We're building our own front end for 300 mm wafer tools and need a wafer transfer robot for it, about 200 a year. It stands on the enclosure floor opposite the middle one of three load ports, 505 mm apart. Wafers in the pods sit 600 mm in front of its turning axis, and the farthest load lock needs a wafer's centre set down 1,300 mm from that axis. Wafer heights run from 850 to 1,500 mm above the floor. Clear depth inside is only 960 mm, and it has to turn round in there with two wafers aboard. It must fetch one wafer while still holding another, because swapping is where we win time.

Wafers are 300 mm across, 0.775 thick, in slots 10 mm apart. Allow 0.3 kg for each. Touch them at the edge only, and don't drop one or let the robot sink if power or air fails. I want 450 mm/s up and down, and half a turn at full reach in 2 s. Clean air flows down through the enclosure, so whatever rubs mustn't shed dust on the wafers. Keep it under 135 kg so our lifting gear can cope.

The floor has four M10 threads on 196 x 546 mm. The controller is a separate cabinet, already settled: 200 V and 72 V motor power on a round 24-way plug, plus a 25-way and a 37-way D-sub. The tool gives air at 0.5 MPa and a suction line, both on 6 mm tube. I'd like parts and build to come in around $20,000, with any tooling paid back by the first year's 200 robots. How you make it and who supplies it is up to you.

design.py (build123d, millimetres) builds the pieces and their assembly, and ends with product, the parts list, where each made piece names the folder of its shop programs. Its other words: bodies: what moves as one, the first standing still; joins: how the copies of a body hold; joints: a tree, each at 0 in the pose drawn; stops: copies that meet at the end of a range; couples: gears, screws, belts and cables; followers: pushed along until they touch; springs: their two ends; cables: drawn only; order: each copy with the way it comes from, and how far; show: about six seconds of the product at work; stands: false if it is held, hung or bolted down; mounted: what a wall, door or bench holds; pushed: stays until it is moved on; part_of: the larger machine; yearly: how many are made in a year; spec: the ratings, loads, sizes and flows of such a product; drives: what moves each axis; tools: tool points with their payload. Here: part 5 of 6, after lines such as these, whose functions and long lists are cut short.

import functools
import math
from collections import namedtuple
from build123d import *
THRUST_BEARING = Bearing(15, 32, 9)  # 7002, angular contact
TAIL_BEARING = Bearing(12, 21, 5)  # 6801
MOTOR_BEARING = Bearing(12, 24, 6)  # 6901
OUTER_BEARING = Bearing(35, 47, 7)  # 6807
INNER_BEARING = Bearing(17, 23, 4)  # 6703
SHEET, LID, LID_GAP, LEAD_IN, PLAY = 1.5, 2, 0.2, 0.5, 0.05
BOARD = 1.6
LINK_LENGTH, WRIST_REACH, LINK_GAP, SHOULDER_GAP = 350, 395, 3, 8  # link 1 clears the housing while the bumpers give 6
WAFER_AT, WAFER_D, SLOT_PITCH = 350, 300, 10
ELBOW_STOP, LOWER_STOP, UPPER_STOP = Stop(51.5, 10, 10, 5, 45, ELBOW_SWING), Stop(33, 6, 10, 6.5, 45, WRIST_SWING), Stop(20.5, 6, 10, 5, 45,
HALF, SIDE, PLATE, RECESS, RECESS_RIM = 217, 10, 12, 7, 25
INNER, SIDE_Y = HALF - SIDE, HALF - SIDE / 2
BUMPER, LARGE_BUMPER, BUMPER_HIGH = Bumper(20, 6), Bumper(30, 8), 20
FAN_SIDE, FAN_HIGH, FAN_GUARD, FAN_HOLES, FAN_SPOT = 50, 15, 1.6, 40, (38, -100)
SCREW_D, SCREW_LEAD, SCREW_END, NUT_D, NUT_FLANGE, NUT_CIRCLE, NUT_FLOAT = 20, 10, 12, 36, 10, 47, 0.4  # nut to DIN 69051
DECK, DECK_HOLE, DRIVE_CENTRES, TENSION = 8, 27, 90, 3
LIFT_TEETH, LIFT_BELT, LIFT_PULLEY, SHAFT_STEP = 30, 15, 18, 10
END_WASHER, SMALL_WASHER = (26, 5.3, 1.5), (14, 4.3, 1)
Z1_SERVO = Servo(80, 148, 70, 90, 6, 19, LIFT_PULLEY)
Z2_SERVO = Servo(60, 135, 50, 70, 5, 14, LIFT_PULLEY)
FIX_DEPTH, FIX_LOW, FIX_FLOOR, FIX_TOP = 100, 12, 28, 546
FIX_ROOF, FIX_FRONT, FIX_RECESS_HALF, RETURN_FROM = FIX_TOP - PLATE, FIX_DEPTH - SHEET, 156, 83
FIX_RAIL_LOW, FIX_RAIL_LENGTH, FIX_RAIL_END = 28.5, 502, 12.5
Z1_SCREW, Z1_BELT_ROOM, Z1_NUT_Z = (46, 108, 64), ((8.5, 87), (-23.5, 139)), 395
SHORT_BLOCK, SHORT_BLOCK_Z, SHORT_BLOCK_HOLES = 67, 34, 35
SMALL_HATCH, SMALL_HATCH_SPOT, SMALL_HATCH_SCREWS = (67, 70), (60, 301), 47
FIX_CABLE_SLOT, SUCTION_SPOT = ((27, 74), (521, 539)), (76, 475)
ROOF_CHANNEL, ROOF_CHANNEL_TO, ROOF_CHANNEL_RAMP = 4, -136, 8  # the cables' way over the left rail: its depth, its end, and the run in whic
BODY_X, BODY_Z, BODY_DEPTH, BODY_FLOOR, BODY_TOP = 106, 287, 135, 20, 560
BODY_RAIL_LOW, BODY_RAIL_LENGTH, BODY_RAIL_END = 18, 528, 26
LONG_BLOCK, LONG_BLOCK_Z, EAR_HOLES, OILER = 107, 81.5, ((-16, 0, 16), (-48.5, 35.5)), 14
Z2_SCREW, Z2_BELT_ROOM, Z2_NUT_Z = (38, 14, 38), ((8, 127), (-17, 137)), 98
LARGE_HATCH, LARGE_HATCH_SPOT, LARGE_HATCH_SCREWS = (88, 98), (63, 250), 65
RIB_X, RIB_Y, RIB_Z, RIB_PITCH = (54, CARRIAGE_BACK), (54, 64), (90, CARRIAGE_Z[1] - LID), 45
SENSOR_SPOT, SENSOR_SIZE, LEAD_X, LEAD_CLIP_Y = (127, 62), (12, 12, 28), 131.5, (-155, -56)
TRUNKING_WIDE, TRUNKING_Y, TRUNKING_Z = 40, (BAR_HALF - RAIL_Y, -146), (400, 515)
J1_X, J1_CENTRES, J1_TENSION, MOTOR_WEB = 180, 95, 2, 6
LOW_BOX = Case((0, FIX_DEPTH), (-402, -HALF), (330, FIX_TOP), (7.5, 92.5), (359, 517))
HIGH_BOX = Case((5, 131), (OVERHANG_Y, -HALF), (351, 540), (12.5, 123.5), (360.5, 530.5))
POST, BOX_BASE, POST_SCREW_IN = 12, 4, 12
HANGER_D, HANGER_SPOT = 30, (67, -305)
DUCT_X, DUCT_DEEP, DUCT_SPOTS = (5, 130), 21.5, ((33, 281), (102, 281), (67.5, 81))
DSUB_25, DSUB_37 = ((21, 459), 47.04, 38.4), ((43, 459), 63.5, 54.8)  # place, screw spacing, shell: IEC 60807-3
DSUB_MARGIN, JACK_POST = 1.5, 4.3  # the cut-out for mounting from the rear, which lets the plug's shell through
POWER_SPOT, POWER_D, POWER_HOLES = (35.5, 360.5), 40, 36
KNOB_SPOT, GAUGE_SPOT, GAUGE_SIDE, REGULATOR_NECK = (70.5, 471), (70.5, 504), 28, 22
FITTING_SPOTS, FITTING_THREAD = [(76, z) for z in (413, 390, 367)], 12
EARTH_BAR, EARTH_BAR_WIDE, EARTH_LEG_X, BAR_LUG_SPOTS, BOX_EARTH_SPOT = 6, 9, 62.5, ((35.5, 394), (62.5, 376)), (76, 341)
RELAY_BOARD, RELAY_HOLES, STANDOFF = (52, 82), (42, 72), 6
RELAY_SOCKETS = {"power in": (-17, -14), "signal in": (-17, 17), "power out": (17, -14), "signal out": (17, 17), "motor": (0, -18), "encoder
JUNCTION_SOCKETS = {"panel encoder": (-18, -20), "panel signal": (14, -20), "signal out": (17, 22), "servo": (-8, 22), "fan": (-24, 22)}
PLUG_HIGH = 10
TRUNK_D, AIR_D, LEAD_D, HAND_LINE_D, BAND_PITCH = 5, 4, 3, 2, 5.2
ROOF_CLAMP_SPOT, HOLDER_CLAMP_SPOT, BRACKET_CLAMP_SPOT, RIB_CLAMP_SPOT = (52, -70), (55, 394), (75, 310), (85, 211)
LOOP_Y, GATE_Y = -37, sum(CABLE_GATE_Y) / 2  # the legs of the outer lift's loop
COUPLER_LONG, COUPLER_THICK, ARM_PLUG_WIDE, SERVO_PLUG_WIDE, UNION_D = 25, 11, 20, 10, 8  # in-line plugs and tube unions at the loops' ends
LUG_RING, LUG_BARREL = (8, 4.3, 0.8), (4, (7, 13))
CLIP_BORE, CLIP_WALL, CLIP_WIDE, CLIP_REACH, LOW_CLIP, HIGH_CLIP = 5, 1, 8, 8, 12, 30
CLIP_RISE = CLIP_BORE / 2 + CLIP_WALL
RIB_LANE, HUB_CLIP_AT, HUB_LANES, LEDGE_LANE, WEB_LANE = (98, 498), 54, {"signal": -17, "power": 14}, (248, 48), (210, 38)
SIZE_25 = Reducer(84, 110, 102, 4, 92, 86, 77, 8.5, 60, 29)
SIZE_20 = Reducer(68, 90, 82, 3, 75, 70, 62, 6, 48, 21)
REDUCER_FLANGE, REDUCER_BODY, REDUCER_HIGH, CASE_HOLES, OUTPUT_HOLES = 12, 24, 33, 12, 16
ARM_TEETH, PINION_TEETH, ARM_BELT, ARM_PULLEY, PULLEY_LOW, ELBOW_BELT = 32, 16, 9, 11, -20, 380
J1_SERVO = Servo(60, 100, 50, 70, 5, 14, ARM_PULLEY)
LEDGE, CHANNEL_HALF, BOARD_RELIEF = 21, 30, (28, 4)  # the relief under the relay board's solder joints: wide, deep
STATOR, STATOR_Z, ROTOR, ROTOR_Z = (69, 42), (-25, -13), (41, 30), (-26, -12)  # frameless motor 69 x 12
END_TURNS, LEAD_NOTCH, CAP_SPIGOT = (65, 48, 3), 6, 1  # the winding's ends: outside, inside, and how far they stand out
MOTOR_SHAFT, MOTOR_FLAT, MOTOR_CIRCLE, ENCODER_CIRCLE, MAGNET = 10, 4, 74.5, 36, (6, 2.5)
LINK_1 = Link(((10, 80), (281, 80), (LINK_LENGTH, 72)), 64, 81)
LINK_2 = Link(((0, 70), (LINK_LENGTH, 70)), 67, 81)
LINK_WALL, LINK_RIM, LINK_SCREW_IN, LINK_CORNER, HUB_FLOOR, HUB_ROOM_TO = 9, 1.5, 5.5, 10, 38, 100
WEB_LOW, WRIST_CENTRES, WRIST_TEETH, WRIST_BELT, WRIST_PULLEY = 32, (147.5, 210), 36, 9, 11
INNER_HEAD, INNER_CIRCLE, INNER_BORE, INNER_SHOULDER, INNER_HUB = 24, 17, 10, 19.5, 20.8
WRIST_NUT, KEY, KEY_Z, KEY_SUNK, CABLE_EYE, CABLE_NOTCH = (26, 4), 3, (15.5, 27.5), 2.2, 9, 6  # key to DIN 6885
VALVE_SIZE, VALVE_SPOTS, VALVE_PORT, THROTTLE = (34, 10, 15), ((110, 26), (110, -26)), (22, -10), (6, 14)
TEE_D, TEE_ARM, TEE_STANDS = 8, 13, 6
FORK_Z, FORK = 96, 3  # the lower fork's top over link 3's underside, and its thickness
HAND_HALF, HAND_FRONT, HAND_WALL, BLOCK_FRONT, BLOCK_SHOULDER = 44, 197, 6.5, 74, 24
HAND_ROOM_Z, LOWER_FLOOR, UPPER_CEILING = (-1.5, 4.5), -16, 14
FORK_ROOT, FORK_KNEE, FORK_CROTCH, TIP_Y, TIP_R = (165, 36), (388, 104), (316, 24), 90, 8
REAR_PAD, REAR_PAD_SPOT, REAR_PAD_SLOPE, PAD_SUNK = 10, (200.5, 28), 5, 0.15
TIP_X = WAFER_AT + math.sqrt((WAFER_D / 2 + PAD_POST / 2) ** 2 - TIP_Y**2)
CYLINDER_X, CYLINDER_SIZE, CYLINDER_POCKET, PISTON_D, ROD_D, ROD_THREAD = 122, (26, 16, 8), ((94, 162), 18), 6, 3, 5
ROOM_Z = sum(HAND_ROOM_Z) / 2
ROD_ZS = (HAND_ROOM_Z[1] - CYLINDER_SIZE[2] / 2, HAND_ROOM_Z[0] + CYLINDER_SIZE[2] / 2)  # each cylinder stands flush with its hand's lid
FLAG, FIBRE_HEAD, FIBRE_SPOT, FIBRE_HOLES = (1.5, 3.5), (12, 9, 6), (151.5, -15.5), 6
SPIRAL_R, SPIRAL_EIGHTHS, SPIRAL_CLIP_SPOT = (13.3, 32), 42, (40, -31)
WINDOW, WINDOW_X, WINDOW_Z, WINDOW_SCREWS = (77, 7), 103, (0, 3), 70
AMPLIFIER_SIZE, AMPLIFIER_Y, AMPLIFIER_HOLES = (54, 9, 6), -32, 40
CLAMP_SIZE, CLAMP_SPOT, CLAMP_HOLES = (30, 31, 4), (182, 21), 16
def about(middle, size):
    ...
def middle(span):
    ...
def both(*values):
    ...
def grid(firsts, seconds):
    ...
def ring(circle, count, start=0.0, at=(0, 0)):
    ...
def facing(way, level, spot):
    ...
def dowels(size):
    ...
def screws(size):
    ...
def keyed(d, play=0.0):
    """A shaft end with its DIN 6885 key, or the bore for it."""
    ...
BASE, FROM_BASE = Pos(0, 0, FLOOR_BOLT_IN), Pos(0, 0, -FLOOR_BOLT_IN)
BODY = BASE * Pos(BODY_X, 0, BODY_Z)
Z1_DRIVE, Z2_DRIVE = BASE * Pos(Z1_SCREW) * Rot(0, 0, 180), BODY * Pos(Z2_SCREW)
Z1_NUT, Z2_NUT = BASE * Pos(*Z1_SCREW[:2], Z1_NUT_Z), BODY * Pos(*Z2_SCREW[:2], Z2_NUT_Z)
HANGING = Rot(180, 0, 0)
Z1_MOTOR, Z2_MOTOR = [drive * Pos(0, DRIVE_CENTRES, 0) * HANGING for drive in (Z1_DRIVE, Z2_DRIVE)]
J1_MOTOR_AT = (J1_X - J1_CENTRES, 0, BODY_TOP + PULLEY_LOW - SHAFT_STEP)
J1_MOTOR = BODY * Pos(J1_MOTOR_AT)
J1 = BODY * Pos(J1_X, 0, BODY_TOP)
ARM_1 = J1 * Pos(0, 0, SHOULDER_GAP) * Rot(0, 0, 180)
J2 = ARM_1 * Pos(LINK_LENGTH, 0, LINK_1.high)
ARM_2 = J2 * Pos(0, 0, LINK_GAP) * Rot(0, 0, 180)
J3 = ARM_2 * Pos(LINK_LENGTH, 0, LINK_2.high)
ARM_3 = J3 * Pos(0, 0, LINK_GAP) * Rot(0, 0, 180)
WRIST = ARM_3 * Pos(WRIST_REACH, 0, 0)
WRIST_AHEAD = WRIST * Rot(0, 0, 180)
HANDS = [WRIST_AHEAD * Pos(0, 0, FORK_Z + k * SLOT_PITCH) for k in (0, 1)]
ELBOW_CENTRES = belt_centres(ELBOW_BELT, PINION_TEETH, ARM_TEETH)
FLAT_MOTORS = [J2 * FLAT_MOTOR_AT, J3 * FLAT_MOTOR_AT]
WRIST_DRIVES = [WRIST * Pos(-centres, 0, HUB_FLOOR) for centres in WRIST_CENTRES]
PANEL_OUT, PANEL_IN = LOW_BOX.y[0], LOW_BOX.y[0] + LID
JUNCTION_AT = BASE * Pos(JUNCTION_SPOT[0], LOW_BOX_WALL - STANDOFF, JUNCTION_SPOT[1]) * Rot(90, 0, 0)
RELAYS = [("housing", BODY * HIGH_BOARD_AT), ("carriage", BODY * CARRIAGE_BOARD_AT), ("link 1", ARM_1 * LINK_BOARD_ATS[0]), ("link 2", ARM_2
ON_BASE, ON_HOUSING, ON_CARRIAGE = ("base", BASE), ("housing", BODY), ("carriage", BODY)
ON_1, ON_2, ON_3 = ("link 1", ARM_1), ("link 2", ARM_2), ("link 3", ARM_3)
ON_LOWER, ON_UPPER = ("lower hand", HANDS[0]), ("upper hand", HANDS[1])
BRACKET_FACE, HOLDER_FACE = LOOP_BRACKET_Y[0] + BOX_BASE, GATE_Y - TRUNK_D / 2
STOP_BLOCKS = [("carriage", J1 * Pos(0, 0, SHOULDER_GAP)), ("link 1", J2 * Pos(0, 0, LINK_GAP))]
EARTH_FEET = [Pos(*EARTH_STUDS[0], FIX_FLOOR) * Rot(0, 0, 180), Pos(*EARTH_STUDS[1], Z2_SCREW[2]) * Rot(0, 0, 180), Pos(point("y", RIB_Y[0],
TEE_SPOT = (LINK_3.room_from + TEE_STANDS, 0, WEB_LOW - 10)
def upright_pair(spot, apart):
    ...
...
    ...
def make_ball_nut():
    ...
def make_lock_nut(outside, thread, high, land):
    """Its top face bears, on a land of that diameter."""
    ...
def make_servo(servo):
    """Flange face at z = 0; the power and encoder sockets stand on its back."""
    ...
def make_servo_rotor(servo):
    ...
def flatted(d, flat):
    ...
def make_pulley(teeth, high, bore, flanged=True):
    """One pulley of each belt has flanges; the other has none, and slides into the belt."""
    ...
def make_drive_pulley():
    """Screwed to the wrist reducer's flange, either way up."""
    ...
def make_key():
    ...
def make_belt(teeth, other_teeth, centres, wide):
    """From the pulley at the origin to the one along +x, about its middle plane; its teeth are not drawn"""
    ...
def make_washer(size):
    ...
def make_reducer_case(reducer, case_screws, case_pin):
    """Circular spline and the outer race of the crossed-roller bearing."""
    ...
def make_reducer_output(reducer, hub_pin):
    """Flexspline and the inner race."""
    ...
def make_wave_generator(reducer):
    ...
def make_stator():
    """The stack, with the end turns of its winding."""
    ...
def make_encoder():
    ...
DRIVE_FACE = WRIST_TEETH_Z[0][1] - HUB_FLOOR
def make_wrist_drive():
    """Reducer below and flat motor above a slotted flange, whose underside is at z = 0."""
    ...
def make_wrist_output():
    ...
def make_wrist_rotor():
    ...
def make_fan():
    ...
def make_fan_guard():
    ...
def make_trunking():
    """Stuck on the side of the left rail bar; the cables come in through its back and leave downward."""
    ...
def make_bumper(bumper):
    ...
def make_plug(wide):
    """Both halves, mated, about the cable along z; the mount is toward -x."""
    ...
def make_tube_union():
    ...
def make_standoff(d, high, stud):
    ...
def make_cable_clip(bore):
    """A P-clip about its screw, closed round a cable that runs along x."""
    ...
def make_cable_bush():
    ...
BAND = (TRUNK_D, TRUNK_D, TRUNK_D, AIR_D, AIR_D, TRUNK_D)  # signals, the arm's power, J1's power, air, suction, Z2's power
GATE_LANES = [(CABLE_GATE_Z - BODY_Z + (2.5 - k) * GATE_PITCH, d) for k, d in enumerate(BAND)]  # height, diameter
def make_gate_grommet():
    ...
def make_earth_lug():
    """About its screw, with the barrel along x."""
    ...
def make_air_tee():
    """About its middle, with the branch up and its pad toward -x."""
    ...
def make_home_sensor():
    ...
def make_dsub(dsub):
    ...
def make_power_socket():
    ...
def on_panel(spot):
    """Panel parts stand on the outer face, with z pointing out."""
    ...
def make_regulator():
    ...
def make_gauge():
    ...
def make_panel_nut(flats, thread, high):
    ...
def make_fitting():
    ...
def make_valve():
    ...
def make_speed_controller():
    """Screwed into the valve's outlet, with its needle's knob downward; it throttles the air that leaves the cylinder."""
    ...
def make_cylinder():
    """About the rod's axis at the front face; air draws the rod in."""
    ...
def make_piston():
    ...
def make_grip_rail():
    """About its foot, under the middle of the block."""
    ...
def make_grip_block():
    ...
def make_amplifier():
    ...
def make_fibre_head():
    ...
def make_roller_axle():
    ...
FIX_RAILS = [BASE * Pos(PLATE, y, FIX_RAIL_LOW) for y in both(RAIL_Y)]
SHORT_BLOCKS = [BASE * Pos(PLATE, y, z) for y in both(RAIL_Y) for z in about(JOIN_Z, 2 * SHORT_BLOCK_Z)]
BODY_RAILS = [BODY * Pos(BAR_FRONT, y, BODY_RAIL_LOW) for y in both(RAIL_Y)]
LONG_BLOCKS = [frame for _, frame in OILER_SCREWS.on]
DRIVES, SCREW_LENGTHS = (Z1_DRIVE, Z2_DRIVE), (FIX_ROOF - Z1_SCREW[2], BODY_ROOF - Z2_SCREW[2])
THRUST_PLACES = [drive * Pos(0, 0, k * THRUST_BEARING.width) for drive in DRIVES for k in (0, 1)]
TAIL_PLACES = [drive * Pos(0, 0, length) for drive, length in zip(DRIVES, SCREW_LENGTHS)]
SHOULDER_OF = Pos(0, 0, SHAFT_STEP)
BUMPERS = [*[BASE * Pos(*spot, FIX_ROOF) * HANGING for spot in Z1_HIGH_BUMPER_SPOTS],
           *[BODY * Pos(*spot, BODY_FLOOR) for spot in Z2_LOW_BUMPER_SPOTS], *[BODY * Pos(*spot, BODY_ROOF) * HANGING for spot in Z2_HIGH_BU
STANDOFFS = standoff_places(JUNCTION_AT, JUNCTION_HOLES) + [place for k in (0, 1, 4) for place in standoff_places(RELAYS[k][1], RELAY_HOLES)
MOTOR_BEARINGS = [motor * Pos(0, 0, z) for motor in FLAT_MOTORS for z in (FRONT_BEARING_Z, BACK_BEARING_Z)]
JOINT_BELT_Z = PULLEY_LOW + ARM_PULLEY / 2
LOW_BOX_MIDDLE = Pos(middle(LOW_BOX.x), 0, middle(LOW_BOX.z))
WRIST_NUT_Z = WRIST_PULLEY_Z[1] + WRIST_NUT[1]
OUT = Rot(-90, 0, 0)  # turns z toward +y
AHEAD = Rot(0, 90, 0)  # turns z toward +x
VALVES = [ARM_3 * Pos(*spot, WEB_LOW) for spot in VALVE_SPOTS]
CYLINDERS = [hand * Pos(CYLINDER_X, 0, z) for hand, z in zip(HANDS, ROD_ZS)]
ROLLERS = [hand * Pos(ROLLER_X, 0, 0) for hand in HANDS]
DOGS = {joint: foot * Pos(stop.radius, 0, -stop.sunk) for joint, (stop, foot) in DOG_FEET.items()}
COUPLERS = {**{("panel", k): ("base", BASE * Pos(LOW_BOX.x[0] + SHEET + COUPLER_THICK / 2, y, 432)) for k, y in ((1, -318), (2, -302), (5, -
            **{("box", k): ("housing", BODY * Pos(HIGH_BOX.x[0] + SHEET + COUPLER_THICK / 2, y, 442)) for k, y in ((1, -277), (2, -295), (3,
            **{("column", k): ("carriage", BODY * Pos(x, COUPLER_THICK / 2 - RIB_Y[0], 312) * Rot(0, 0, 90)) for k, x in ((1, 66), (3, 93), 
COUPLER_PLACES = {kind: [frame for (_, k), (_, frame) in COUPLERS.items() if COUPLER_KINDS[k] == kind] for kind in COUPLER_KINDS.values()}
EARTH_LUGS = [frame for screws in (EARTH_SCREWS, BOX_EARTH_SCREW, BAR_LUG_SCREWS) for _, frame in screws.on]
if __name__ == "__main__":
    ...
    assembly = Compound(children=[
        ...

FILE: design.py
        BASE * make_fixed_left_side(),  # Fixed left side-1
        BASE * make_fixed_right_side(),  # Fixed right side-1
        BASE * make_centre_sheet(),  # Centre sheet-1
        BASE * make_left_strip(),  # Left strip-1
        BASE * make_right_strip(),  # Right strip-1
        BASE * make_servo_plate(),  # Servo plate-1
        BASE * make_service_cover(),  # Service cover-1
        BASE * Pos(SMALL_HATCH_SPOT[0], HALF, SMALL_HATCH_SPOT[1]) * OUT * make_small_hatch(),  # Small hatch-1
        BASE * make_fixed_belt_lid(),  # Fixed belt lid-1
        *[place * make_rail(FIX_RAIL_LENGTH, FIX_RAIL_END) for place in FIX_RAILS],  # Outer rail
        *[place * make_guide_block(SHORT_BLOCK, SHORT_BLOCK_THREADS) for place in SHORT_BLOCKS],  # Outer guide block
        *[place * make_joining_member() for place in JOINS_AT],  # Joining member
        BASE * make_cross_member(),  # Cross member-1
        BASE * make_band_holder(),  # Band holder-1
        Z1_NUT * make_outer_nut_bracket(),  # Outer nut bracket-1
        Z1_DRIVE * make_ball_screw(SCREW_LENGTHS[0]),  # Outer ball screw-1
        Z1_NUT * make_ball_nut(),  # Outer ball nut-1
        Z1_MOTOR * make_servo(Z1_SERVO),  # Outer lift servo-1
        Z1_MOTOR * make_servo_rotor(Z1_SERVO),  # Outer lift rotor-1
        Z1_MOTOR * SHOULDER_OF * make_pulley(LIFT_TEETH, LIFT_PULLEY, keyed(Z1_SERVO.shaft, PLAY), flanged=False),  # Outer servo pulley-1
        Z2_DRIVE * make_ball_screw(SCREW_LENGTHS[1]),  # Inner ball screw-1
        Z2_NUT * make_ball_nut(),  # Inner ball nut-1
        Z2_MOTOR * make_servo(Z2_SERVO),  # Inner lift servo-1
        Z2_MOTOR * make_servo_rotor(Z2_SERVO),  # Inner lift rotor-1
        Z2_MOTOR * SHOULDER_OF * make_pulley(LIFT_TEETH, LIFT_PULLEY, keyed(Z2_SERVO.shaft, PLAY), flanged=False),  # Inner servo pulley-1
        *[drive * HANGING * SHOULDER_OF * Rot(0, 0, -90) * make_pulley(LIFT_TEETH, LIFT_PULLEY, keyed(SCREW_END, PLAY)) for drive in DRIVES],  # Ball screw pulley
        *[drive * Pos(0, 0, -SHAFT_STEP - LIFT_PULLEY / 2) * Rot(0, 0, 90) * make_belt(LIFT_TEETH, LIFT_TEETH, DRIVE_CENTRES, LIFT_BELT) for drive in DRIVES],  # Lift belt
        *[place * Pos(0, 0, -END_WASHER[2]) * make_washer(END_WASHER) for s in (LIFT_END_SCREWS, J1_END_SCREW) for _, frame in s.on for place in s.places(frame)],  # End washer
        *[drive * make_screw_support() for drive in DRIVES],  # Screw support
        *[place * make_inner_ring(THRUST_BEARING) for place in THRUST_PLACES],  # Thrust bearing inner ring
        *[place * make_outer_ring(THRUST_BEARING) for place in THRUST_PLACES],  # Thrust bearing outer ring
        *[drive * make_lock_nut(24, THRUST_BEARING.bore, LOCK_NUT_HIGH, 20) for drive in DRIVES],  # Screw lock nut
        *[place * make_inner_ring(TAIL_BEARING) for place in TAIL_PLACES],  # Tail bearing inner ring
        *[place * make_outer_ring(TAIL_BEARING) for place in TAIL_PLACES],  # Tail bearing outer ring
        *[place * make_bumper(BUMPER) for place in BUMPERS],  # Bumper
        *[BASE * Pos(*spot, FIX_FLOOR) * make_bumper(LARGE_BUMPER) for spot in Z1_LOW_BUMPER_SPOTS],  # Large bumper
        *[frame * make_fan() for _, frame in FAN_SCREWS.on],  # Fan
        *[frame * make_fan_guard() for _, frame in FAN_SCREWS.on],  # Fan guard
        BASE * make_connector_base(),  # Connector base-1
        *[BASE * Pos(x, 0, z) * make_long_post() for x, z in grid(LOW_BOX.post_x, LOW_BOX.post_z)],  # Long post
        *[BASE * LOW_BOX_MIDDLE * Rot(0, turn, 0) * LOW_BOX_MIDDLE.inverse() * make_connector_sheet() for turn in (0, 180)],  # Connector box sheet
        BASE * make_connector_panel(),  # Connector panel-1
        BASE * make_dsub(DSUB_25),  # Encoder socket-1
        BASE * make_dsub(DSUB_37),  # Signal socket-1
        *[on_panel(spot) * make_standoff(3, JACK_POST, STUD) for dsub in (DSUB_25, DSUB_37) for spot in upright_pair(*dsub[:2])],  # Jack post
        BASE * make_power_socket(),  # Motor socket-1
        BASE * make_earth_bar(),  # Earth bar-1
        *[place * make_earth_lug() for place in EARTH_LUGS],  # Earth lug
        on_panel(KNOB_SPOT) * make_regulator(),  # Regulator-1
        on_panel(KNOB_SPOT) * make_gauge(),  # Gauge-1
        on_panel(KNOB_SPOT) * make_panel_nut(25, REGULATOR_NECK, 4),  # Regulator nut-1
        *[on_panel(spot) * make_fitting() for spot in FITTING_SPOTS],  # Air fitting
        *[on_panel(spot) * Pos(0, 0, -LID - 4) * make_panel_nut(15, FITTING_THREAD, 4) for spot in FITTING_SPOTS],  # Fitting nut
        JUNCTION_AT * make_junction_board(),  # Junction board-1
        *[place * make_relay_board() for _, place in RELAYS],  # Relay board
        *[place * make_standoff(3, STANDOFF, BOX_BASE) for place in STANDOFFS],  # Standoff
        *[foot * make_standoff(3, LOW_CLIP, BOX_BASE) for _, foot, high in CLIPS if high == LOW_CLIP],  # Low standoff
        *[foot * make_standoff(3, HIGH_CLIP, BOX_BASE) for _, foot, high in CLIPS if high == HIGH_CLIP],  # High standoff
        *[frame * make_cable_clip(CLIP_BORE) for _, frame in CLIP_SCREWS.on + SPIRAL_CLIP_SCREW.on],  # Cable clamp
        *[frame * make_cable_clip(LEAD_D) for _, frame in LEAD_CLIP_SCREWS.on],  # Lead clamp
        *[frame * make_loop_clamp() for _, frame in LOOP_CLAMP_SCREWS.on],  # Loop clamp
        *[place * make_plug(ARM_PLUG_WIDE) for place in COUPLER_PLACES["Arm plug"]],  # Arm plug
        *[place * make_plug(SERVO_PLUG_WIDE) for place in COUPLER_PLACES["Servo plug"]],  # Servo plug
        *[place * make_tube_union() for place in COUPLER_PLACES["Tube union"]],  # Tube union
        BODY * make_loop_bracket(),  # Loop bracket-1
        BODY * make_gate_grommet(),  # Gate grommet-1
        BODY * make_trunking(),  # Cable trunking-1
        BODY * make_moving_back(),  # Moving back plate-1
        BODY * make_moving_beam(),  # Moving bottom beam-1
        BODY * make_inner_servo_plate(),  # Inner servo plate-1
        BODY * make_moving_top(),  # Moving top plate-1
        BODY * make_moving_left_side(),  # Moving left side-1
        BODY * make_moving_right_side(),  # Moving right side-1
        BODY * Pos(LARGE_HATCH_SPOT[0], HALF, LARGE_HATCH_SPOT[1]) * OUT * make_large_hatch(),  # Large hatch-1
        BODY * make_belt_hatch(),  # Belt hatch-1
        BODY * make_moving_belt_lid(),  # Moving belt lid-1
        *[frame * make_rail_bar() for _, frame in BAR_SCREWS.on],  # Rail bar
        *[place * make_rail(BODY_RAIL_LENGTH, BODY_RAIL_END) for place in BODY_RAILS],  # Inner rail
        *[place * make_guide_block(LONG_BLOCK, LONG_BLOCK_THREADS, OILER_THREADS) for place in LONG_BLOCKS],  # Inner guide block
        *[place * make_end_cap() for place in LONG_BLOCKS],  # Block end cap
        BODY * make_home_sensor(),  # Home sensor-1
        BODY * make_duct(),  # Duct-1
        *[BODY * facing("-y", -HALF, spot) * make_standoff(4, DUCT_DEEP - SHEET, STUD) for spot in DUCT_SPOTS],  # Duct spacer
        BODY * make_upper_box_base(),  # Upper box base-1
        *[BODY * Pos(x, 0, z) * make_short_post() for x, z in grid(HIGH_BOX.post_x, HIGH_BOX.post_z)],  # Short post
        BODY * make_upper_box_front(),  # Upper box front-1
        BODY * make_upper_box_back(),  # Upper box back-1
        BODY * make_upper_box_lid(),  # Upper box lid-1
        BODY * Pos(*HANGER_SPOT, HIGH_BOX.z[1]) * make_hanger(),  # Hanger-1
        BODY * make_left_block_plate(),  # Left block plate-1
        BODY * make_right_block_plate(),  # Right block plate-1
        BODY * make_carriage(),  # Carriage-1
        RIB_SCREWS.on[0][1] * make_left_rib(),  # Left rib-1
        RIB_SCREWS.on[1][1] * make_right_rib(),  # Right rib-1
        BODY * make_column_back(),  # Column back-1
        BODY * make_column_lid(),  # Column lid-1
        BODY * make_port_cover(),  # Port cover-1
        Z2_NUT * make_inner_nut_bracket(),  # Inner nut bracket-1
        BODY * make_home_dog(),  # Home dog-1
        J1_MOTOR * make_motor_plate(),  # Motor plate-1
        J1_MOTOR * make_servo(J1_SERVO),  # Shoulder servo-1
        J1_MOTOR * make_servo_rotor(J1_SERVO),  # Shoulder rotor-1
        J1_MOTOR * SHOULDER_OF * make_pulley(ARM_TEETH, ARM_PULLEY, keyed(J1_SERVO.shaft, PLAY)),  # Shoulder servo pulley-1
        J1 * Pos(-J1_CENTRES, 0, JOINT_BELT_Z) * make_belt(ARM_TEETH, ARM_TEETH, J1_CENTRES, ARM_BELT),  # Shoulder belt-1
        J1 * make_shoulder(),  # Shoulder-1
        J1 * make_shoulder_lid(),  # Shoulder lid-1
        J1 * make_reducer_case(SIZE_25, CASE_25_SCREWS, CASE_25_PINS),  # J1 reducer case-1
        J1 * make_reducer_output(SIZE_25, HUB_25_PINS),  # J1 flexspline-1
        J1 * make_wave_generator(SIZE_25),  # J1 wave generator-1
        J2 * make_reducer_case(SIZE_25, CASE_25_SCREWS, CASE_25_PINS),  # J2 reducer case-1
        J2 * make_reducer_output(SIZE_25, HUB_25_PINS),  # J2 flexspline-1
        J2 * make_wave_generator(SIZE_25),  # J2 wave generator-1
        J3 * make_reducer_case(SIZE_20, CASE_20_SCREWS, CASE_20_PINS),  # J3 reducer case-1
        J3 * make_reducer_output(SIZE_20, HUB_20_PINS),  # J3 flexspline-1
        J3 * make_wave_generator(SIZE_20),  # J3 wave generator-1
        *[joint * make_input_pulley() for joint in (J1, J2, J3)],  # Input pulley
        *[joint * make_cable_tube() for joint in (J1, J2, J3)],  # Cable tube
        *[place * make_stop_block() for _, place in STOP_BLOCKS],  # Stop block
        *[arm * make_stop_slide() for arm in (ARM_1, ARM_2)],  # Stop slide
        *[arm * place * make_stop_buffer() for arm in (ARM_1, ARM_2) for place in BUFFER_PLACES],  # Stop buffer
        *[arm * make_stop_cover() for arm in (ARM_1, ARM_2)],  # Stop cover
        J3 * make_elbow_stop_ring(),  # Elbow stop ring-1
        WRIST * make_wrist_stop_ring(),  # Wrist stop ring-1
        ARM_1 * make_link_1(),  # Link one-1
        ARM_1 * make_link_1_hub_lid(),  # Link one hub lid-1
        ARM_1 * make_link_1_hatch(),  # Link one hatch-1
        ARM_1 * make_link_1_lid(),  # Link one lid-1
        ARM_2 * make_link_2(),  # Link two-1
        ARM_2 * make_link_2_hub_lid(),  # Link two hub lid-1
        ARM_2 * make_link_2_lid(),  # Link two lid-1
        ARM_3 * make_link_3(),  # Link three-1
        ARM_3 * make_link_3_lid(),  # Link three lid-1
        ARM_3 * make_cap(),  # Link three cap-1
        ARM_3 * make_cap_lid(),  # Cap lid-1
        *[motor * make_motor_housing() for motor in FLAT_MOTORS],  # Motor housing
        *[motor * make_motor_cap() for motor in FLAT_MOTORS],  # Motor cap
        *[motor * make_motor_shaft() for motor in FLAT_MOTORS],  # Motor shaft
        *[motor * make_stator() for motor in FLAT_MOTORS],  # Elbow stator
        *[motor * tube(*ROTOR, ROTOR_Z) for motor in FLAT_MOTORS],  # Elbow rotor
        *[place * make_inner_ring(MOTOR_BEARING) for place in MOTOR_BEARINGS],  # Motor bearing inner ring
        *[place * make_outer_ring(MOTOR_BEARING) for place in MOTOR_BEARINGS],  # Motor bearing outer ring
        *[motor * Pos(0, 0, MAGNET_Z) * tube(MAGNET[0], 0, (0, MAGNET[1])) for motor in FLAT_MOTORS],  # Encoder magnet
        *[motor * make_encoder() for motor in FLAT_MOTORS],  # Encoder
        *[motor * Pos(0, 0, PINION_Z) * make_pulley(PINION_TEETH, ARM_PULLEY, flatted(MOTOR_SHAFT + 0.02, MOTOR_FLAT + 0.02)) for motor in FLAT_MOTORS],  # Elbow pinion
        *[joint * Pos(-ELBOW_CENTRES, 0, JOINT_BELT_Z) * make_belt(PINION_TEETH, ARM_TEETH, ELBOW_CENTRES, ARM_BELT) for joint in (J2, J3)],  # Elbow belt
        *[place * Pos(0, 0, -SMALL_WASHER[2]) * make_washer(SMALL_WASHER) for _, frame in PINION_SCREWS.on for place in PINION_SCREWS.places(frame)],  # Small end washer
        *[drive * make_wrist_drive() for drive in WRIST_DRIVES],  # Wrist servo
        *[drive * make_wrist_rotor() for drive in WRIST_DRIVES],  # Wrist rotor
        *[drive * make_wrist_output() for drive in WRIST_DRIVES],  # Wrist flexspline
        *[drive * place * make_drive_pulley() for drive, place in zip(WRIST_DRIVES, (Pos(0, 0, DRIVE_FACE) * HANGING, Pos(0, 0, DRIVE_PULLEY_SCREWS.level)))],  # Wrist drive pulley
        WRIST * Pos(-WRIST_CENTRES[0], 0, middle(WRIST_TEETH_Z[0])) * make_belt(WRIST_TEETH, WRIST_TEETH, WRIST_CENTRES[0], WRIST_BELT),  # Lower hand belt-1
        WRIST * Pos(-WRIST_CENTRES[1], 0, middle(WRIST_TEETH_Z[1])) * make_belt(WRIST_TEETH, WRIST_TEETH, WRIST_CENTRES[1], WRIST_BELT),  # Upper hand belt-1
        WRIST_AHEAD * make_outer_shaft(),  # Outer shaft-1
        WRIST_AHEAD * make_inner_shaft(),  # Inner shaft-1
        WRIST_AHEAD * make_key(),  # Wrist key-1

        WRIST_AHEAD * facing("+x", 0, (0, CABLE_EYE_Z)) * make_cable_bush(),  # Cable bush-1
        BASE * facing("-y", INNER_BORE / 2 - HALF, SUCTION_SPOT) * make_cable_bush(),  # Cable bush-2
        WRIST * make_inner_sleeve(),  # Inner sleeve-1
        WRIST * make_stop_plate(),  # Stop plate-1
        DOGS["j3"] * make_pin(ELBOW_STOP.d, ELBOW_STOP.length),  # Elbow stop dog-1
        *[DOGS[joint] * make_pin(LOWER_STOP.d, LOWER_STOP.length) for joint in ("h1", "h2")],  # Wrist stop dog
        WRIST * make_outer_spacer(),  # Outer spacer-1
        WRIST * make_inner_spacer(),  # Inner spacer-1
        WRIST * make_retainer(),  # Retainer-1
        WRIST_AHEAD * make_outer_pulley(),  # Outer pulley-1
        WRIST_AHEAD * make_inner_pulley(),  # Inner pulley-1
        *[WRIST * Pos(0, 0, z) * make_inner_ring(OUTER_BEARING) for z in OUTER_BEARING_ZS],  # Large wrist bearing inner ring
        *[WRIST * Pos(0, 0, z) * make_outer_ring(OUTER_BEARING) for z in OUTER_BEARING_ZS],  # Large wrist bearing outer ring
        *[WRIST * Pos(0, 0, z) * make_inner_ring(INNER_BEARING) for z in INNER_BEARING_ZS],  # Small wrist bearing inner ring
        *[WRIST * Pos(0, 0, z) * make_outer_ring(INNER_BEARING) for z in INNER_BEARING_ZS],  # Small wrist bearing outer ring
        WRIST * Pos(0, 0, WRIST_NUT_Z) * make_lock_nut(WRIST_NUT[0], INNER_BEARING.bore, WRIST_NUT[1], 23),  # Wrist lock nut-1
        *[place * make_valve() for place in VALVES],  # Grip valve
        *[place * make_speed_controller() for place in VALVES],  # Speed controller
        ARM_3 * Pos(TEE_SPOT) * make_air_tee(),  # Air tee-1
        HANDS[0] * make_lower_wrist(),  # Lower wrist-1
        HANDS[1] * make_upper_wrist(),  # Upper wrist-1
        HANDS[0] * make_lower_hand_lid(),  # Lower hand lid-1
        HANDS[1] * make_upper_hand_lid(),  # Upper hand lid-1
        *[hand * make_fork() for hand in HANDS],  # Fork
        *[HANDS[0] * Pos(CLAMP_SPOT[0], v, 0) * make_fork_clamp() for v in both(CLAMP_SPOT[1])],  # Fork clamp
        *[hand * Pos(TIP_X, v, 0) * make_tip_pad() for hand in HANDS for v in both(TIP_Y)],  # Tip pad
        *[hand * Pos(REAR_PAD_SPOT[0], v, 0) * make_rear_pad() for hand in HANDS for v in both(REAR_PAD_SPOT[1])],  # Rear pad
        *[place * make_cylinder() for place in CYLINDERS],  # Grip cylinder
        *[place * make_piston() for place in CYLINDERS],  # Grip piston
        *[place * AHEAD * make_grip_spring() for place in CYLINDERS],  # Grip spring
        *[frame * make_grip_rail() for _, frame in WING_SCREWS.on],  # Grip rail
        *[frame * make_grip_block() for _, frame in WING_SCREWS.on],  # Grip guide block
        HANDS[0] * make_lower_pusher(),  # Lower pusher-1
        HANDS[1] * make_upper_pusher(),  # Upper pusher-1
        *[place * make_roller() for place in ROLLERS],  # Grip roller
        *[place * make_roller_axle() for place in ROLLERS],  # Roller axle
        *[hand * Pos(WINDOW_X, AMPLIFIER_Y, ROOM_Z) * make_amplifier() for hand in HANDS],  # Wafer sensor
        *[hand * Pos(*FIBRE_SPOT, ROOM_Z) * make_fibre_head() for hand in HANDS],  # Fibre head
        *[hand * Pos(WINDOW_X, -HAND_HALF, z) * OUT * make_window() for hand, z in zip(HANDS, WINDOW_Z)],  # Window
        *screws("ISO10642 M2x4"),  # Countersunk screw M2x4
        *screws("ISO10642 M2x6"),  # Countersunk screw M2x6
        *screws("ISO10642 M2x8"),  # Countersunk screw M2x8
        *screws("ISO10642 M2x10"),  # Countersunk screw M2x10
        *screws("ISO10642 M2.5x6"),  # Countersunk screw M2.5x6
        *screws("ISO10642 M2.5x8"),  # Countersunk screw M2.5x8
        *screws("ISO10642 M2.5x10"),  # Countersunk screw M2.5x10
        *screws("ISO10642 M2.5x16"),  # Countersunk screw M2.5x16
        *screws("ISO10642 M2.5x20"),  # Countersunk screw M2.5x20
        *screws("ISO10642 M3x10"),  # Countersunk screw M3x10
        *screws("ISO10642 M5x20"),  # Countersunk screw M5x20
        *screws("ISO4017 M10x60"),  # Floor bolt M10x60
        *screws("ISO4026 M3x4"),  # Set screw M3x4
        *screws("ISO4762 M2x6"),  # Cap screw M2x6
        *screws("ISO4762 M2.5x12"),  # Cap screw M2.5x12
        *screws("ISO4762 M2.5x20"),  # Cap screw M2.5x20
        *screws("ISO4762 M3x10"),  # Cap screw M3x10
        *screws("ISO4762 M3x12"),  # Cap screw M3x12
        *screws("ISO4762 M3x16"),  # Cap screw M3x16
        *screws("ISO4762 M3x20"),  # Cap screw M3x20
        *screws("ISO4762 M3x25"),  # Cap screw M3x25
        *screws("ISO4762 M3x30"),  # Cap screw M3x30
        *screws("ISO4762 M4x12"),  # Cap screw M4x12
        *screws("ISO4762 M4x16"),  # Cap screw M4x16
        *screws("ISO4762 M4x20"),  # Cap screw M4x20
        *screws("ISO4762 M4x25"),  # Cap screw M4x25
        *screws("ISO4762 M5x16"),  # Cap screw M5x16
        *screws("ISO4762 M5x20"),  # Cap screw M5x20
        *screws("ISO4762 M5x25"),  # Cap screw M5x25
        *screws("ISO4762 M6x12"),  # Cap screw M6x12
        *screws("ISO4762 M6x16"),  # Cap screw M6x16
        *screws("ISO4762 M6x20"),  # Cap screw M6x20
        *screws("ISO4762 M8x20"),  # Cap screw M8x20
        *screws("ISO4762 M8x40"),  # Cap screw M8x40
        *screws("ISO7380 M3x6"),  # Button screw M3x6
        *screws("ISO7380 M3x8"),  # Button screw M3x8
        *screws("ISO7380 M3x14"),  # Button screw M3x14
        *screws("ISO7380 M4x6"),  # Button screw M4x6
        *screws("ISO7380 M4x8"),  # Button screw M4x8
        *screws("ISO7380 M5x12"),  # Button screw M5x12
        *screws("ISO7380 M5x14"),  # Button screw M5x14
        *screws("ISO7380 M6x10"),  # Button screw M6x10
        *screws("ISO7380 M6x16"),  # Button screw M6x16
        *dowels("3x6"),  # Dowel 3x6
        *dowels("3x8"),  # Dowel 3x8
        *dowels("3x10"),  # Dowel 3x10
        *dowels("5x16"),  # Dowel 5x16
        *dowels("5x20"),  # Dowel 5x20
        *dowels("6x12"),  # Dowel 6x12
        *dowels("6x16"),  # Dowel 6x16
        *dowels("8x24"),  # Dowel 8x24
    ])


# ================================================================ cables and air tubes
# Supply: all rails come from the controller's own cabinet, through the three sockets of the panel.
#   200 V three-phase, through the motor socket, one servo amplifier and one four-core cable each:
#       Z1 750 W (4 A, 12 A peak), Z2 400 W and J1 400 W (2.6 A, 8 A peak).
#   A 72 V bus, one amplifier each, through the motor socket and the arm's power cable (six cores AWG 22, six AWG 26): J2 and J3 270 W (0.16 N m/A, 4 A, 10 A peak),
#       H1 and H2 50 W (0.9 A, 2.7 A peak). At 4000 rpm and 4 A an elbow motor needs 45 V rms, 38.7 of them for its back EMF, and the bus gives 50.9.
#       Each link's relay board takes the first motor off and hands the others on.
#   24 V 2 A, through the signal socket, the junction board's fuse and the signal cable: two fans 0.07 A, two grip valves 0.015 A with an output each,
#       the home sensor and two wafer sensors with an input each, and the boards' regulators, 0.035 A for each encoder. It drops by 0.4 V to link 3.
#   24 V for the brakes, Z1 0.42 A and Z2 0.3 A, through the signal socket: each has a pair of its own, which the stop circuit opens at both poles, so that no
#       single short holds it off. A diode and a 47 V zener in series lie across each coil, and let it close in 20 ms. Z2's pair ends at the first relay board.
#   5 V is made from the 24 V on each board, for the encoder beside it (0.15 A; link 3's board has two), so that none travels in the signal cable.
#       Each of the seven absolute encoders has a twisted RS-485 pair of its own, through the encoder socket to its amplifier, and terminated at both ends.
#       They count turns without a battery, and send their motor's temperature with the angle; each amplifier trips on that and on overload, and has its own breaker.
#   Stop: category 1. The two-channel stop circuit in the controller has the amplifiers halt all axes, drops both brakes, and opens the contactor 0.1 s after that.
#       When the mains fail, the amplifiers' capacitors hold the lifts as long; then the amplifiers short the windings.
#   Earth: the motor socket's earth pin and the panel's earth point meet on the earth bar, and a lead ties the bar to a stud through the box into the fixed housing.
#       The earth core of each 200 V cable branches, on the cable's side of its plug, to a stud on the housing or carriage that carries its servo; a core of the
#       signal cable bonds each link through a screw of its board. The anodising is masked under the bar, the lugs and the screws of the box.
#   Air: 0.5 MPa from the top fitting through the regulator to the tee and the two valves in link 3, and from each through its speed controller to its cylinder.
#       Air opens a grip and its spring closes it. The tool's suction is on the other two fittings: one tube draws belt dust and the valves' exhaust out of
#       link 3, so that air flows inward at the wrist, and one draws from the fixed housing.
# Each cable is a bundle of thin ETFE cores, sleeved where it passes an edge, with an in-line plug or union under each arm joint, so that a link or a belt comes off
# without pulling the trunk. In the joints the cores lie loose, as robot cable for torsion. All are drawn as plain round cords
# In the rolling loops, cables and tubes are bonded side by side into a flat band, which guides itself and is clamped at both ends; it rolls at 10 and 8 diameters.
# Each band ends in plugs and unions, and is renewed alone.
BEND, AIR, SUCTION, EARTH = 3.15, "#2f6fd0 plastic", "white plastic", "#6fa83a plastic"  # the radius of a bend in diameters, and the looks of tubes and earth leads


def cable(d, *legs, finish="black rubber"):
    """legs: (body, frame), then its corners. Each corner is rounded, by its fourth number if it has one."""
    corners = [(body, (frame * Pos(*c[:3])).position, c[3] if len(c) > 3 else BEND * d) for (body, frame), *spots in legs for c in spots]
    heads = [(b[1] - a[1]).normalized() for a, b in zip(corners, corners[1:])]
    through = [[*corners[0][:2], heads[0]]]
    for (body, at, radius), before, after in zip(corners[1:], heads, heads[1:]):
        back = radius * math.tan(math.radians(before.get_angle(after)) / 2)
        through += [[body, at - before * back, before], [body, at + after * back, after]] if back > 0.01 else [[body, at, after]]
    through.append([*corners[-1][:2], heads[-1]])
    return {"d": d, "finish": finish, "through": [b for a, b in zip([None] + through, through) if not a or (b[1] - a[1]).length > 0.01]}


def plug(board_on, spot, rise=17):
    """From a socket of that board, straight up."""
    return board_on, (*spot, BOARD + PLUG_HIGH), (*spot, BOARD + PLUG_HIGH + rise)


def leaves(number, socket, rise=17):
    return plug(RELAYS[number], RELAY_SOCKETS[socket], rise)


def arrives(leg):
    return leg[0], *leg[:0:-1]


def junction(socket, rise):
    return plug(("base", JUNCTION_AT), JUNCTION_SOCKETS[socket], rise)


ROOF_LANES, BAR_LANES, DUCT_LANES, LOOP_LANES = [[first + k * BAND_PITCH for k in range(len(BAND))] for first in (45, 16, 42, 72)]
FAN_LANE, Z1_ENCODER_LANE, Z1_POWER_LANE = 31.3, 35, 39.7
STANDING_LEG, RISING_LEG = BRACKET_FACE + TRUNK_D / 2, TRUNK_D / 2 - RIB_Y[0]
OUTER_LOOP_LOW, INNER_LOOP_LOW, FLOOR_LANE, DUCT_LANE, TRUNKING_LANE = 194, 48, BODY_FLOOR + 7, -230, -151
SOCKET_BACK, REGULATOR_BACK, DSUB_BACK, FITTING_BACK = PANEL_IN + 20, PANEL_OUT + 40, PANEL_IN + 12, PANEL_OUT + 22
Z1_SOCKET_Z, Z2_SOCKET_Z, J1_SOCKET_Z = Z1_SCREW[2] + Z1_SERVO.length + 10, Z2_SCREW[2] + Z2_SERVO.length + 10, J1_MOTOR_AT[2] - J1_SERVO.length - 10


def under_roof(lane, y, d=TRUNK_D):
    return lane, y, FIX_ROOF - d / 2


def over_the_rail(lane, y, d=TRUNK_D):
    """From y in the connector box through the slot, up into the top plate's channel, and down again under the roof."""
    rise, fall, z = -HALF - 1, ROOF_CHANNEL_TO - ROOF_CHANNEL_RAMP / 2, FIX_ROOF + ROOF_CHANNEL - d / 2
    return under_roof(lane, y, d), under_roof(lane, rise, d), (lane, rise + ROOF_CHANNEL_RAMP, z), (lane, fall - ROOF_CHANNEL_RAMP, z), under_roof(lane, fall, d)


def from_panel(spot, back, y):
    return ON_BASE, (spot[0], back, spot[1]), (spot[0], y, spot[1])


def from_motor_socket(dx, dz, y):
    return from_panel((POWER_SPOT[0] + dx, POWER_SPOT[1] + dz), SOCKET_BACK, y)


def coupler_y(*key):
    return COUPLERS[key][1].position.Y


def into(*key):
    return COUPLERS[key], (0, 0, -COUPLER_LONG / 2 - 15), (0, 0, -COUPLER_LONG / 2)


def out_of(*key):
    return COUPLERS[key], (0, 0, COUPLER_LONG / 2), (0, 0, COUPLER_LONG / 2 + 15)


def panel_tail(k, dx, dz):
    """From the motor socket to the plug of lane k."""
    return cable(TRUNK_D, from_motor_socket(dx, dz, coupler_y("panel", k)), into("panel", k))


def from_panel_plug(k):
    y = coupler_y("panel", k)
    return [out_of("panel", k), (ON_BASE, (ROOF_LANES[k], y, 504), *over_the_rail(ROOF_LANES[k], y))]


def outer_loop(k):
    """Lane k of the band: under the roof, down the rolling loop of Z1, up through the holder's clamp, and through the gate into the moving housing."""
    x, (z, d), radius = ROOF_LANES[k], GATE_LANES[k], (LOOP_Y - GATE_Y) / 2
    return [(ON_BASE, under_roof(x, LOOP_Y, d), (x, LOOP_Y, OUTER_LOOP_LOW, radius), (x, GATE_Y, OUTER_LOOP_LOW, radius)),
            (ON_HOUSING, (x - BODY_X, GATE_Y, HOLDER_CLAMP_SPOT[1] - BODY_Z), (x - BODY_X, GATE_Y, z), (0, GATE_Y, z))]


def up_the_duct(k):
    x, z = BAR_LANES[k], GATE_LANES[k][0]
    return ON_HOUSING, (max(x, 22), GATE_Y, z), (x, DUCT_LANE, z), (x, DUCT_LANE, 190), (DUCT_LANES[k], DUCT_LANE, 250), (DUCT_LANES[k], DUCT_LANE, 380)


def inner_loop(k):
    """Out of the upper box, down the trunking beside the left rail, and round the rolling loop of Z2 into the carriage's column."""
    x, radius = LOOP_LANES[k], (RISING_LEG - STANDING_LEG) / 2
    return [(ON_HOUSING, (BAR_LANES[k], -245, 495), (BAR_LANES[k], TRUNKING_LANE, 495), (BAR_LANES[k], TRUNKING_LANE, TRUNKING_Z[0] - 7), (x, STANDING_LEG, 335),
             (x, STANDING_LEG, INNER_LOOP_LOW, radius), (x, RISING_LEG, INNER_LOOP_LOW, radius)), (ON_CARRIAGE, (x, RISING_LEG, 150), (x, RISING_LEG, 250))]


def to_the_box(k):
    return [*outer_loop(k), up_the_duct(k), (ON_HOUSING, (DUCT_LANES[k], coupler_y("box", k), 382)), into("box", k)]


def from_the_box(k):
    return [out_of("box", k), (ON_HOUSING, (BAR_LANES[k], coupler_y("box", k), 495)), *inner_loop(k)]


def to_the_column(k, **look):
    return cable(BAND[k], *from_the_box(k), into("column", k), **look)


def down_the_rail(k):
    """Thin leads from the upper box to the floor of the moving housing."""
    x = 20 + 6 * k
    return ON_HOUSING, (x, -250, 473), (x, -159, 473), (x, -159, 260), (x + 23, -153, 200)


def along_the_floor(start, x, y, rise, socket_x):
    """From its way down, under the loop and over the deck; up beside the inner lift's servo at y, and into a socket on its back."""
    socket, top = (socket_x, Z2_SERVO_SPOT[1]), Z2_SOCKET_Z + rise
    return ON_HOUSING, (*start, FLOOR_LANE), (x, start[1], FLOOR_LANE), (x, -60, FLOOR_LANE), (x, -25, 45), (x, y, 45), (x, y, top), (*socket, top), (*socket, Z2_SOCKET_Z)


def into_outer_servo(lane, y, d, socket_x):
    return ON_BASE, under_roof(lane, y, d), (lane, y, 300), (socket_x, Z1_SERVO_SPOT[1], Z1_SOCKET_Z + 30), (socket_x, Z1_SERVO_SPOT[1], Z1_SOCKET_Z)


def from_lug(on):
    barrel, (_, end) = LUG_BARREL
    return on, *[(end + reach, 0, barrel / 2 + LID_GAP) for reach in (0, 9)]


def earth_lead(n, on, socket, rise, *by):
    """From a stud's lug to the earth core in a servo's power plug."""
    lug, level = from_lug(EARTH_SCREWS.on[n]), socket[2] + rise
    corner = (EARTH_FEET[n] * Pos(lug[-1])).position
    return cable(2.5, lug, (on, *[(*spot, level) for spot in ((corner.X, corner.Y), *by, socket[:2])], socket), finish=EARTH)


ARMS, TUBE_SIDES = (ON_1, ON_2, ON_3), {"air": 1, "suction": -1}
LOW_LANE, HIGH_LANE = [HUB_FLOOR + high + CLIP_RISE for high in (LOW_CLIP, HIGH_CLIP)]
FLOOR_LANES, TUBE_HUB_LANE, TUBE_LEDGE_LANE = {"power": 14, "signal": 8.5, "air": 4.5, "suction": 4.5}, (34, HUB_FLOOR + 10), 54


def tube_side(n, kind):
    """Each tube keeps to its side of the folded arm."""
    return TUBE_SIDES[kind] * (-1) ** n


def in_the_joint(n, kind):
    """Its place in the cable tube, in the frame of the link above."""
    return (-4.8, 2.2 * tube_side(n, kind)) if kind in TUBE_SIDES else (0.5, math.copysign(3.2, HUB_LANES[kind]))


def up_the_column(kind, k):
    (u, v), y, z = in_the_joint(0, kind), RIB_Y[0] - LOW_CLIP - CLIP_RISE, RIB_LANE[1] - 14 * (kind in TUBE_SIDES)
    y = {"signal": y, "suction": BAND_PITCH - y}.get(kind, -y)
    return ON_CARRIAGE, (LOOP_LANES[k], y, z), (135, y, z), (J1_X - u, -v, z)


def up_the_joint(n, kind):
    top = TUBE_HUB_LANE[1] if kind in TUBE_SIDES else LOW_LANE if n < 2 else {"power": 62, "signal": HIGH_LANE}[kind]
    return ARMS[n], (*in_the_joint(n, kind), REDUCER_HIGH), (*in_the_joint(n, kind), top)


def down_to_the_board(n, kind):
    x, y, z = (in_the_joint(n, kind)[0], tube_side(n, kind) * TUBE_HUB_LANE[0], TUBE_HUB_LANE[1]) if kind in TUBE_SIDES else (35, HUB_LANES[kind], LOW_LANE)
    return ARMS[n], (x, y, z), (84, y, z), (84, y, FLOOR_LANES[kind] + 3 * n)


def past_the_motor(n, kind):
    (u, v), end = in_the_joint(n + 1, kind), FLOOR_LANES[kind] + 3 * n
    y, z = (tube_side(n, kind) * TUBE_LEDGE_LANE, end) if kind in TUBE_SIDES else (math.copysign(LEDGE_LANE[1], HUB_LANES[kind]), (LINK_1, LINK_2)[n].high - LEDGE - HIGH_CLIP - CLIP_RISE)
    return ARMS[n], (190, y, z), (260, y, z), (LINK_LENGTH - u, -v, end)


def tube_to_link_3(kind, k):
    y, z = tube_side(2, kind) * TUBE_HUB_LANE[0], TUBE_HUB_LANE[1]
    return [out_of("column", k), up_the_column(kind, k), *[leg(n, kind) for n in (0, 1) for leg in (up_the_joint, down_to_the_board, past_the_motor)], up_the_joint(2, kind),
            (ON_3, (in_the_joint(2, kind)[0], y, z), (TEE_SPOT[0], y, z))]


def over_the_hub(kind):
    return [(ON_3, (35, -HUB_LANES[kind], HIGH_LANE)), arrives(leaves(4, f"{kind} in", HIGH_CLIP + CLIP_RISE - STANDOFF - BOARD - PLUG_HIGH))]


def elbow_leads(n):
    on_motor, z = ON_FLAT_MOTORS[n], STATOR_Z[0] - 2
    return [cable(3, leaves(n + 2, "motor", 12), (on_motor, (-55, 0, z), (-END_TURNS[0] / 2, 0, z))),
            cable(2.5, leaves(n + 2, "encoder", 25), (on_motor, (-45, 0, -38.7), (-20, 0, -38.7)))]


def wrist_lead(socket, n, y):
    x = WRIST_REACH - WRIST_CENTRES[n]
    way = [(150, 3 * y, 72), (x - 30, 3 * y, 72), (x - 14, 1.4 * y, 66)] if n == 0 else [(x - 22, y / 2, 70)]
    return cable(3, leaves(4, socket, 13), (ON_3, *way))


def spiral(start, level):
    """The lower hand's tube and lead, bonded one over the other, lie on edge on the wrist's smooth floor as a clock spring does. Its five turns round
    the inner shaft become 6.4 or 4 as the two hands turn apart; a clip holds its outer end."""
    way_in = [(*ring(2 * radius, 1, 45 * (k + 1))[0], start + share * (level - start)) for k, (radius, share) in enumerate(((20.5, 0.15), (15.5, 0.45), (14.5, 0.9)))]
    radii = [SPIRAL_R[0] + (SPIRAL_R[1] - SPIRAL_R[0]) * k / SPIRAL_EIGHTHS for k in range(SPIRAL_EIGHTHS + 1)]
    coils = [(*ring(2 * radius / math.cos(math.pi / 8), 1, 45 * (k + 4))[0], level, 0.9 * radius) for k, radius in enumerate(radii[:-1])]
    return [*way_in, *coils, (0, -radii[-1], level), *[(SPIRAL_CLIP_SPOT[0] + dx, SPIRAL_CLIP_SPOT[1], level + 1.5) for dx in both(10)]]


def to_the_hand(n, side, lane, u, *end):
    """Beside the belts, up the hollow wrist shaft, and out of its eye or its notch."""
    on, z = (ON_LOWER, ON_UPPER)[n], (CABLE_EYE_Z, CABLE_NOTCH_Z)[n] - FORK_Z - n * SLOT_PITCH
    v, clipped_at = 1.6 * side, (side * (WEB_LANE[1] + 0.7 * u), WEB_LOW - LOW_CLIP - CLIP_RISE)
    out, low = z + 0.7 * u + 0.5, LID + 1.6
    coils = [] if n else spiral(out, LOWER_FLOOR + HAND_LINE_D * (1.5 if u > 0 else 0.5))
    return [(ON_3, (WEB_LANE[0] - 38, *clipped_at), (WEB_LANE[0] + 20, *clipped_at), (300, side * lane, low), (WRIST_REACH - 20, side * (lane - 31), low), (WRIST_REACH + u, v, low)),
            (on, (-u, -v, z - 20), (-u, -v, out), (22, -v, out), *coils, *end)]


def hand_lines(n):
    """The grip's air, the amplifier's lead, the valve's lead, and the fibre from the amplifier to its head."""
    (u, v), port = VALVE_SPOTS[n], WEB_LOW + VALVE_PORT[1]
    side, aux, outlet = 1 if v > 0 else -1, RELAY_SOCKETS["aux"], u + VALVE_PORT[0] + THROTTLE[1]
    amplifier = about(WINDOW_X, AMPLIFIER_SIZE[0])
    return [cable(HAND_LINE_D, (ON_3, (outlet, v, port), (outlet + 6, v, port)), *to_the_hand(n, side, 35, -1.5, (55, 0, ROD_ZS[n]), (CYLINDER_X - CYLINDER_SIZE[0], 0, ROD_ZS[n])), finish=AIR),
            cable(HAND_LINE_D, plug(RELAYS[4], (aux[0], aux[1] + 3 * side), 9 + 3 * n), (ON_3, (77, 36 * side, 66 + 3 * n), (77, 36 * side, 16)),
                  *to_the_hand(n, side, 40, 1.5, (57, AMPLIFIER_Y, ROOM_Z), (amplifier[0], AMPLIFIER_Y, ROOM_Z))),
            cable(2, plug(RELAYS[4], (aux[0] - 3, aux[1] + 3 * side), 7), (ON_3, (75, v, 64), (75, v, 29), (u - VALVE_SIZE[0] / 2, v, 29))),
            cable(1.2, ((ON_LOWER, ON_UPPER)[n], (amplifier[1], AMPLIFIER_Y, ROOM_Z), (FIBRE_SPOT[0], AMPLIFIER_Y, ROOM_Z, 10), (FIBRE_SPOT[0], FIBRE_SPOT[1] - FIBRE_HEAD[1] / 2, ROOM_Z)))]


def to_the_valve(n):
    (u, v), port = VALVE_SPOTS[n], TEE_SPOT[2]
    return cable(AIR_D, (ON_3, (TEE_SPOT[0], math.copysign(TEE_ARM, v), port), (TEE_SPOT[0], v, port), (u - VALVE_PORT[0], v, port)), finish=AIR)


EARTH_PIN = (POWER_SPOT[0], POWER_SPOT[1] + 14)
CABLES = [
    # inside the connector box
    cable(6, from_panel(DSUB_37[0], DSUB_BACK, -350), arrives(junction("panel signal", 30))),
    cable(5, from_panel(DSUB_25[0], DSUB_BACK, -350), arrives(junction("panel encoder", 30))),
    cable(6, from_panel(FITTING_SPOTS[0], FITTING_BACK, -338), arrives(from_panel((KNOB_SPOT[0], KNOB_SPOT[1] - 6), REGULATOR_BACK, -338)), finish=AIR),
    cable(6, from_panel(FITTING_SPOTS[2], FITTING_BACK, -260), arrives(from_panel(SUCTION_SPOT, -INNER - 1, -260)), finish=SUCTION),
    # earth: from the socket to the bar, from the bar to the fixed housing, and the three studs beside the servos
    cable(2.5, from_panel(EARTH_PIN, SOCKET_BACK, -368), (ON_BASE, (EARTH_PIN[0], -368, BAR_LUG_SPOTS[0][1] + 22)), arrives(from_lug(BAR_LUG_SCREWS.on[0])), finish=EARTH),
    cable(2.5, from_lug(BAR_LUG_SCREWS.on[1]), arrives(from_lug(BOX_EARTH_SCREW.on[0])), finish=EARTH),
    earth_lead(0, ON_BASE, (Z1_SCREW[0] + 11, Z1_SERVO_SPOT[1] - 6, Z1_SOCKET_Z), 18, (40, -20)),
    earth_lead(1, ON_HOUSING, (Z2_SCREW[0] - 11, Z2_SERVO_SPOT[1] + 6, Z2_SOCKET_Z), 14),
    earth_lead(2, ON_CARRIAGE, (J1_MOTOR_AT[0] - 11, 6, J1_SOCKET_Z), -20),
    # outer lift: servo, its encoder and brake, fan
    cable(5, from_motor_socket(-10, 4, -335), (ON_BASE, *over_the_rail(Z1_POWER_LANE, -335)), into_outer_servo(Z1_POWER_LANE, 30, 5, Z1_SCREW[0] + 11)),
    cable(4, junction("servo", 45), (ON_BASE, *over_the_rail(Z1_ENCODER_LANE, -284, 4)), into_outer_servo(Z1_ENCODER_LANE, 10, 4, Z1_SCREW[0] - 11)),
    cable(3, junction("fan", 30), (ON_BASE, *over_the_rail(FAN_LANE, -269, 3), under_roof(FAN_LANE, -50, 3), (FAN_LANE, -50, FIX_FLOOR + 6), (FAN_LANE, FAN_SPOT[1] + FAN_SIDE / 2, FIX_FLOOR + 6))),
    # inner lift: servo, its encoder and brake, fan, home sensor
    panel_tail(5, 10, -4), cable(5, *from_panel_plug(5), *outer_loop(5), (ON_HOUSING, (52, GATE_Y, GATE_LANES[5][0])), along_the_floor((52, GATE_Y), 85, 104, 32, Z2_SCREW[0] - 11)),
    cable(4, leaves(0, "encoder", 50), down_the_rail(2), (ON_HOUSING, (50, -129.5, 170)), along_the_floor((50, -129.5), 76, 88, 17, Z2_SCREW[0] + 11)),
    cable(3, plug(RELAYS[0], (-3, RELAY_SOCKETS["aux"][1]), 40), down_the_rail(0), (ON_HOUSING, (43, -150, 26), (43, FAN_SPOT[1] - FAN_SIDE / 2, 26))),
    cable(3, plug(RELAYS[0], (3, RELAY_SOCKETS["aux"][1]), 30), down_the_rail(1),
          (ON_HOUSING, (49, -155, 45), *[(x, y, BODY_FLOOR + LEAD_D / 2 + CLIP_WALL) for x, y in ((66, -150), (66, -36), (LEAD_X, -36), (LEAD_X, -178), (SENSOR_SPOT[0], -201))], (SENSOR_SPOT[0], -201, SENSOR_SPOT[1] - SENSOR_SIZE[2] / 2)), finish="grey plastic"),
    # shoulder: servo and encoder
    panel_tail(2, 0, -10), cable(5, *from_panel_plug(2), *to_the_box(2)),

    cable(5, *from_the_box(2), (ON_CARRIAGE, (LOOP_LANES[2], -45, 340), (J1_MOTOR_AT[0] - 11, 0, 395), (J1_MOTOR_AT[0] - 11, 0, J1_SOCKET_Z))),
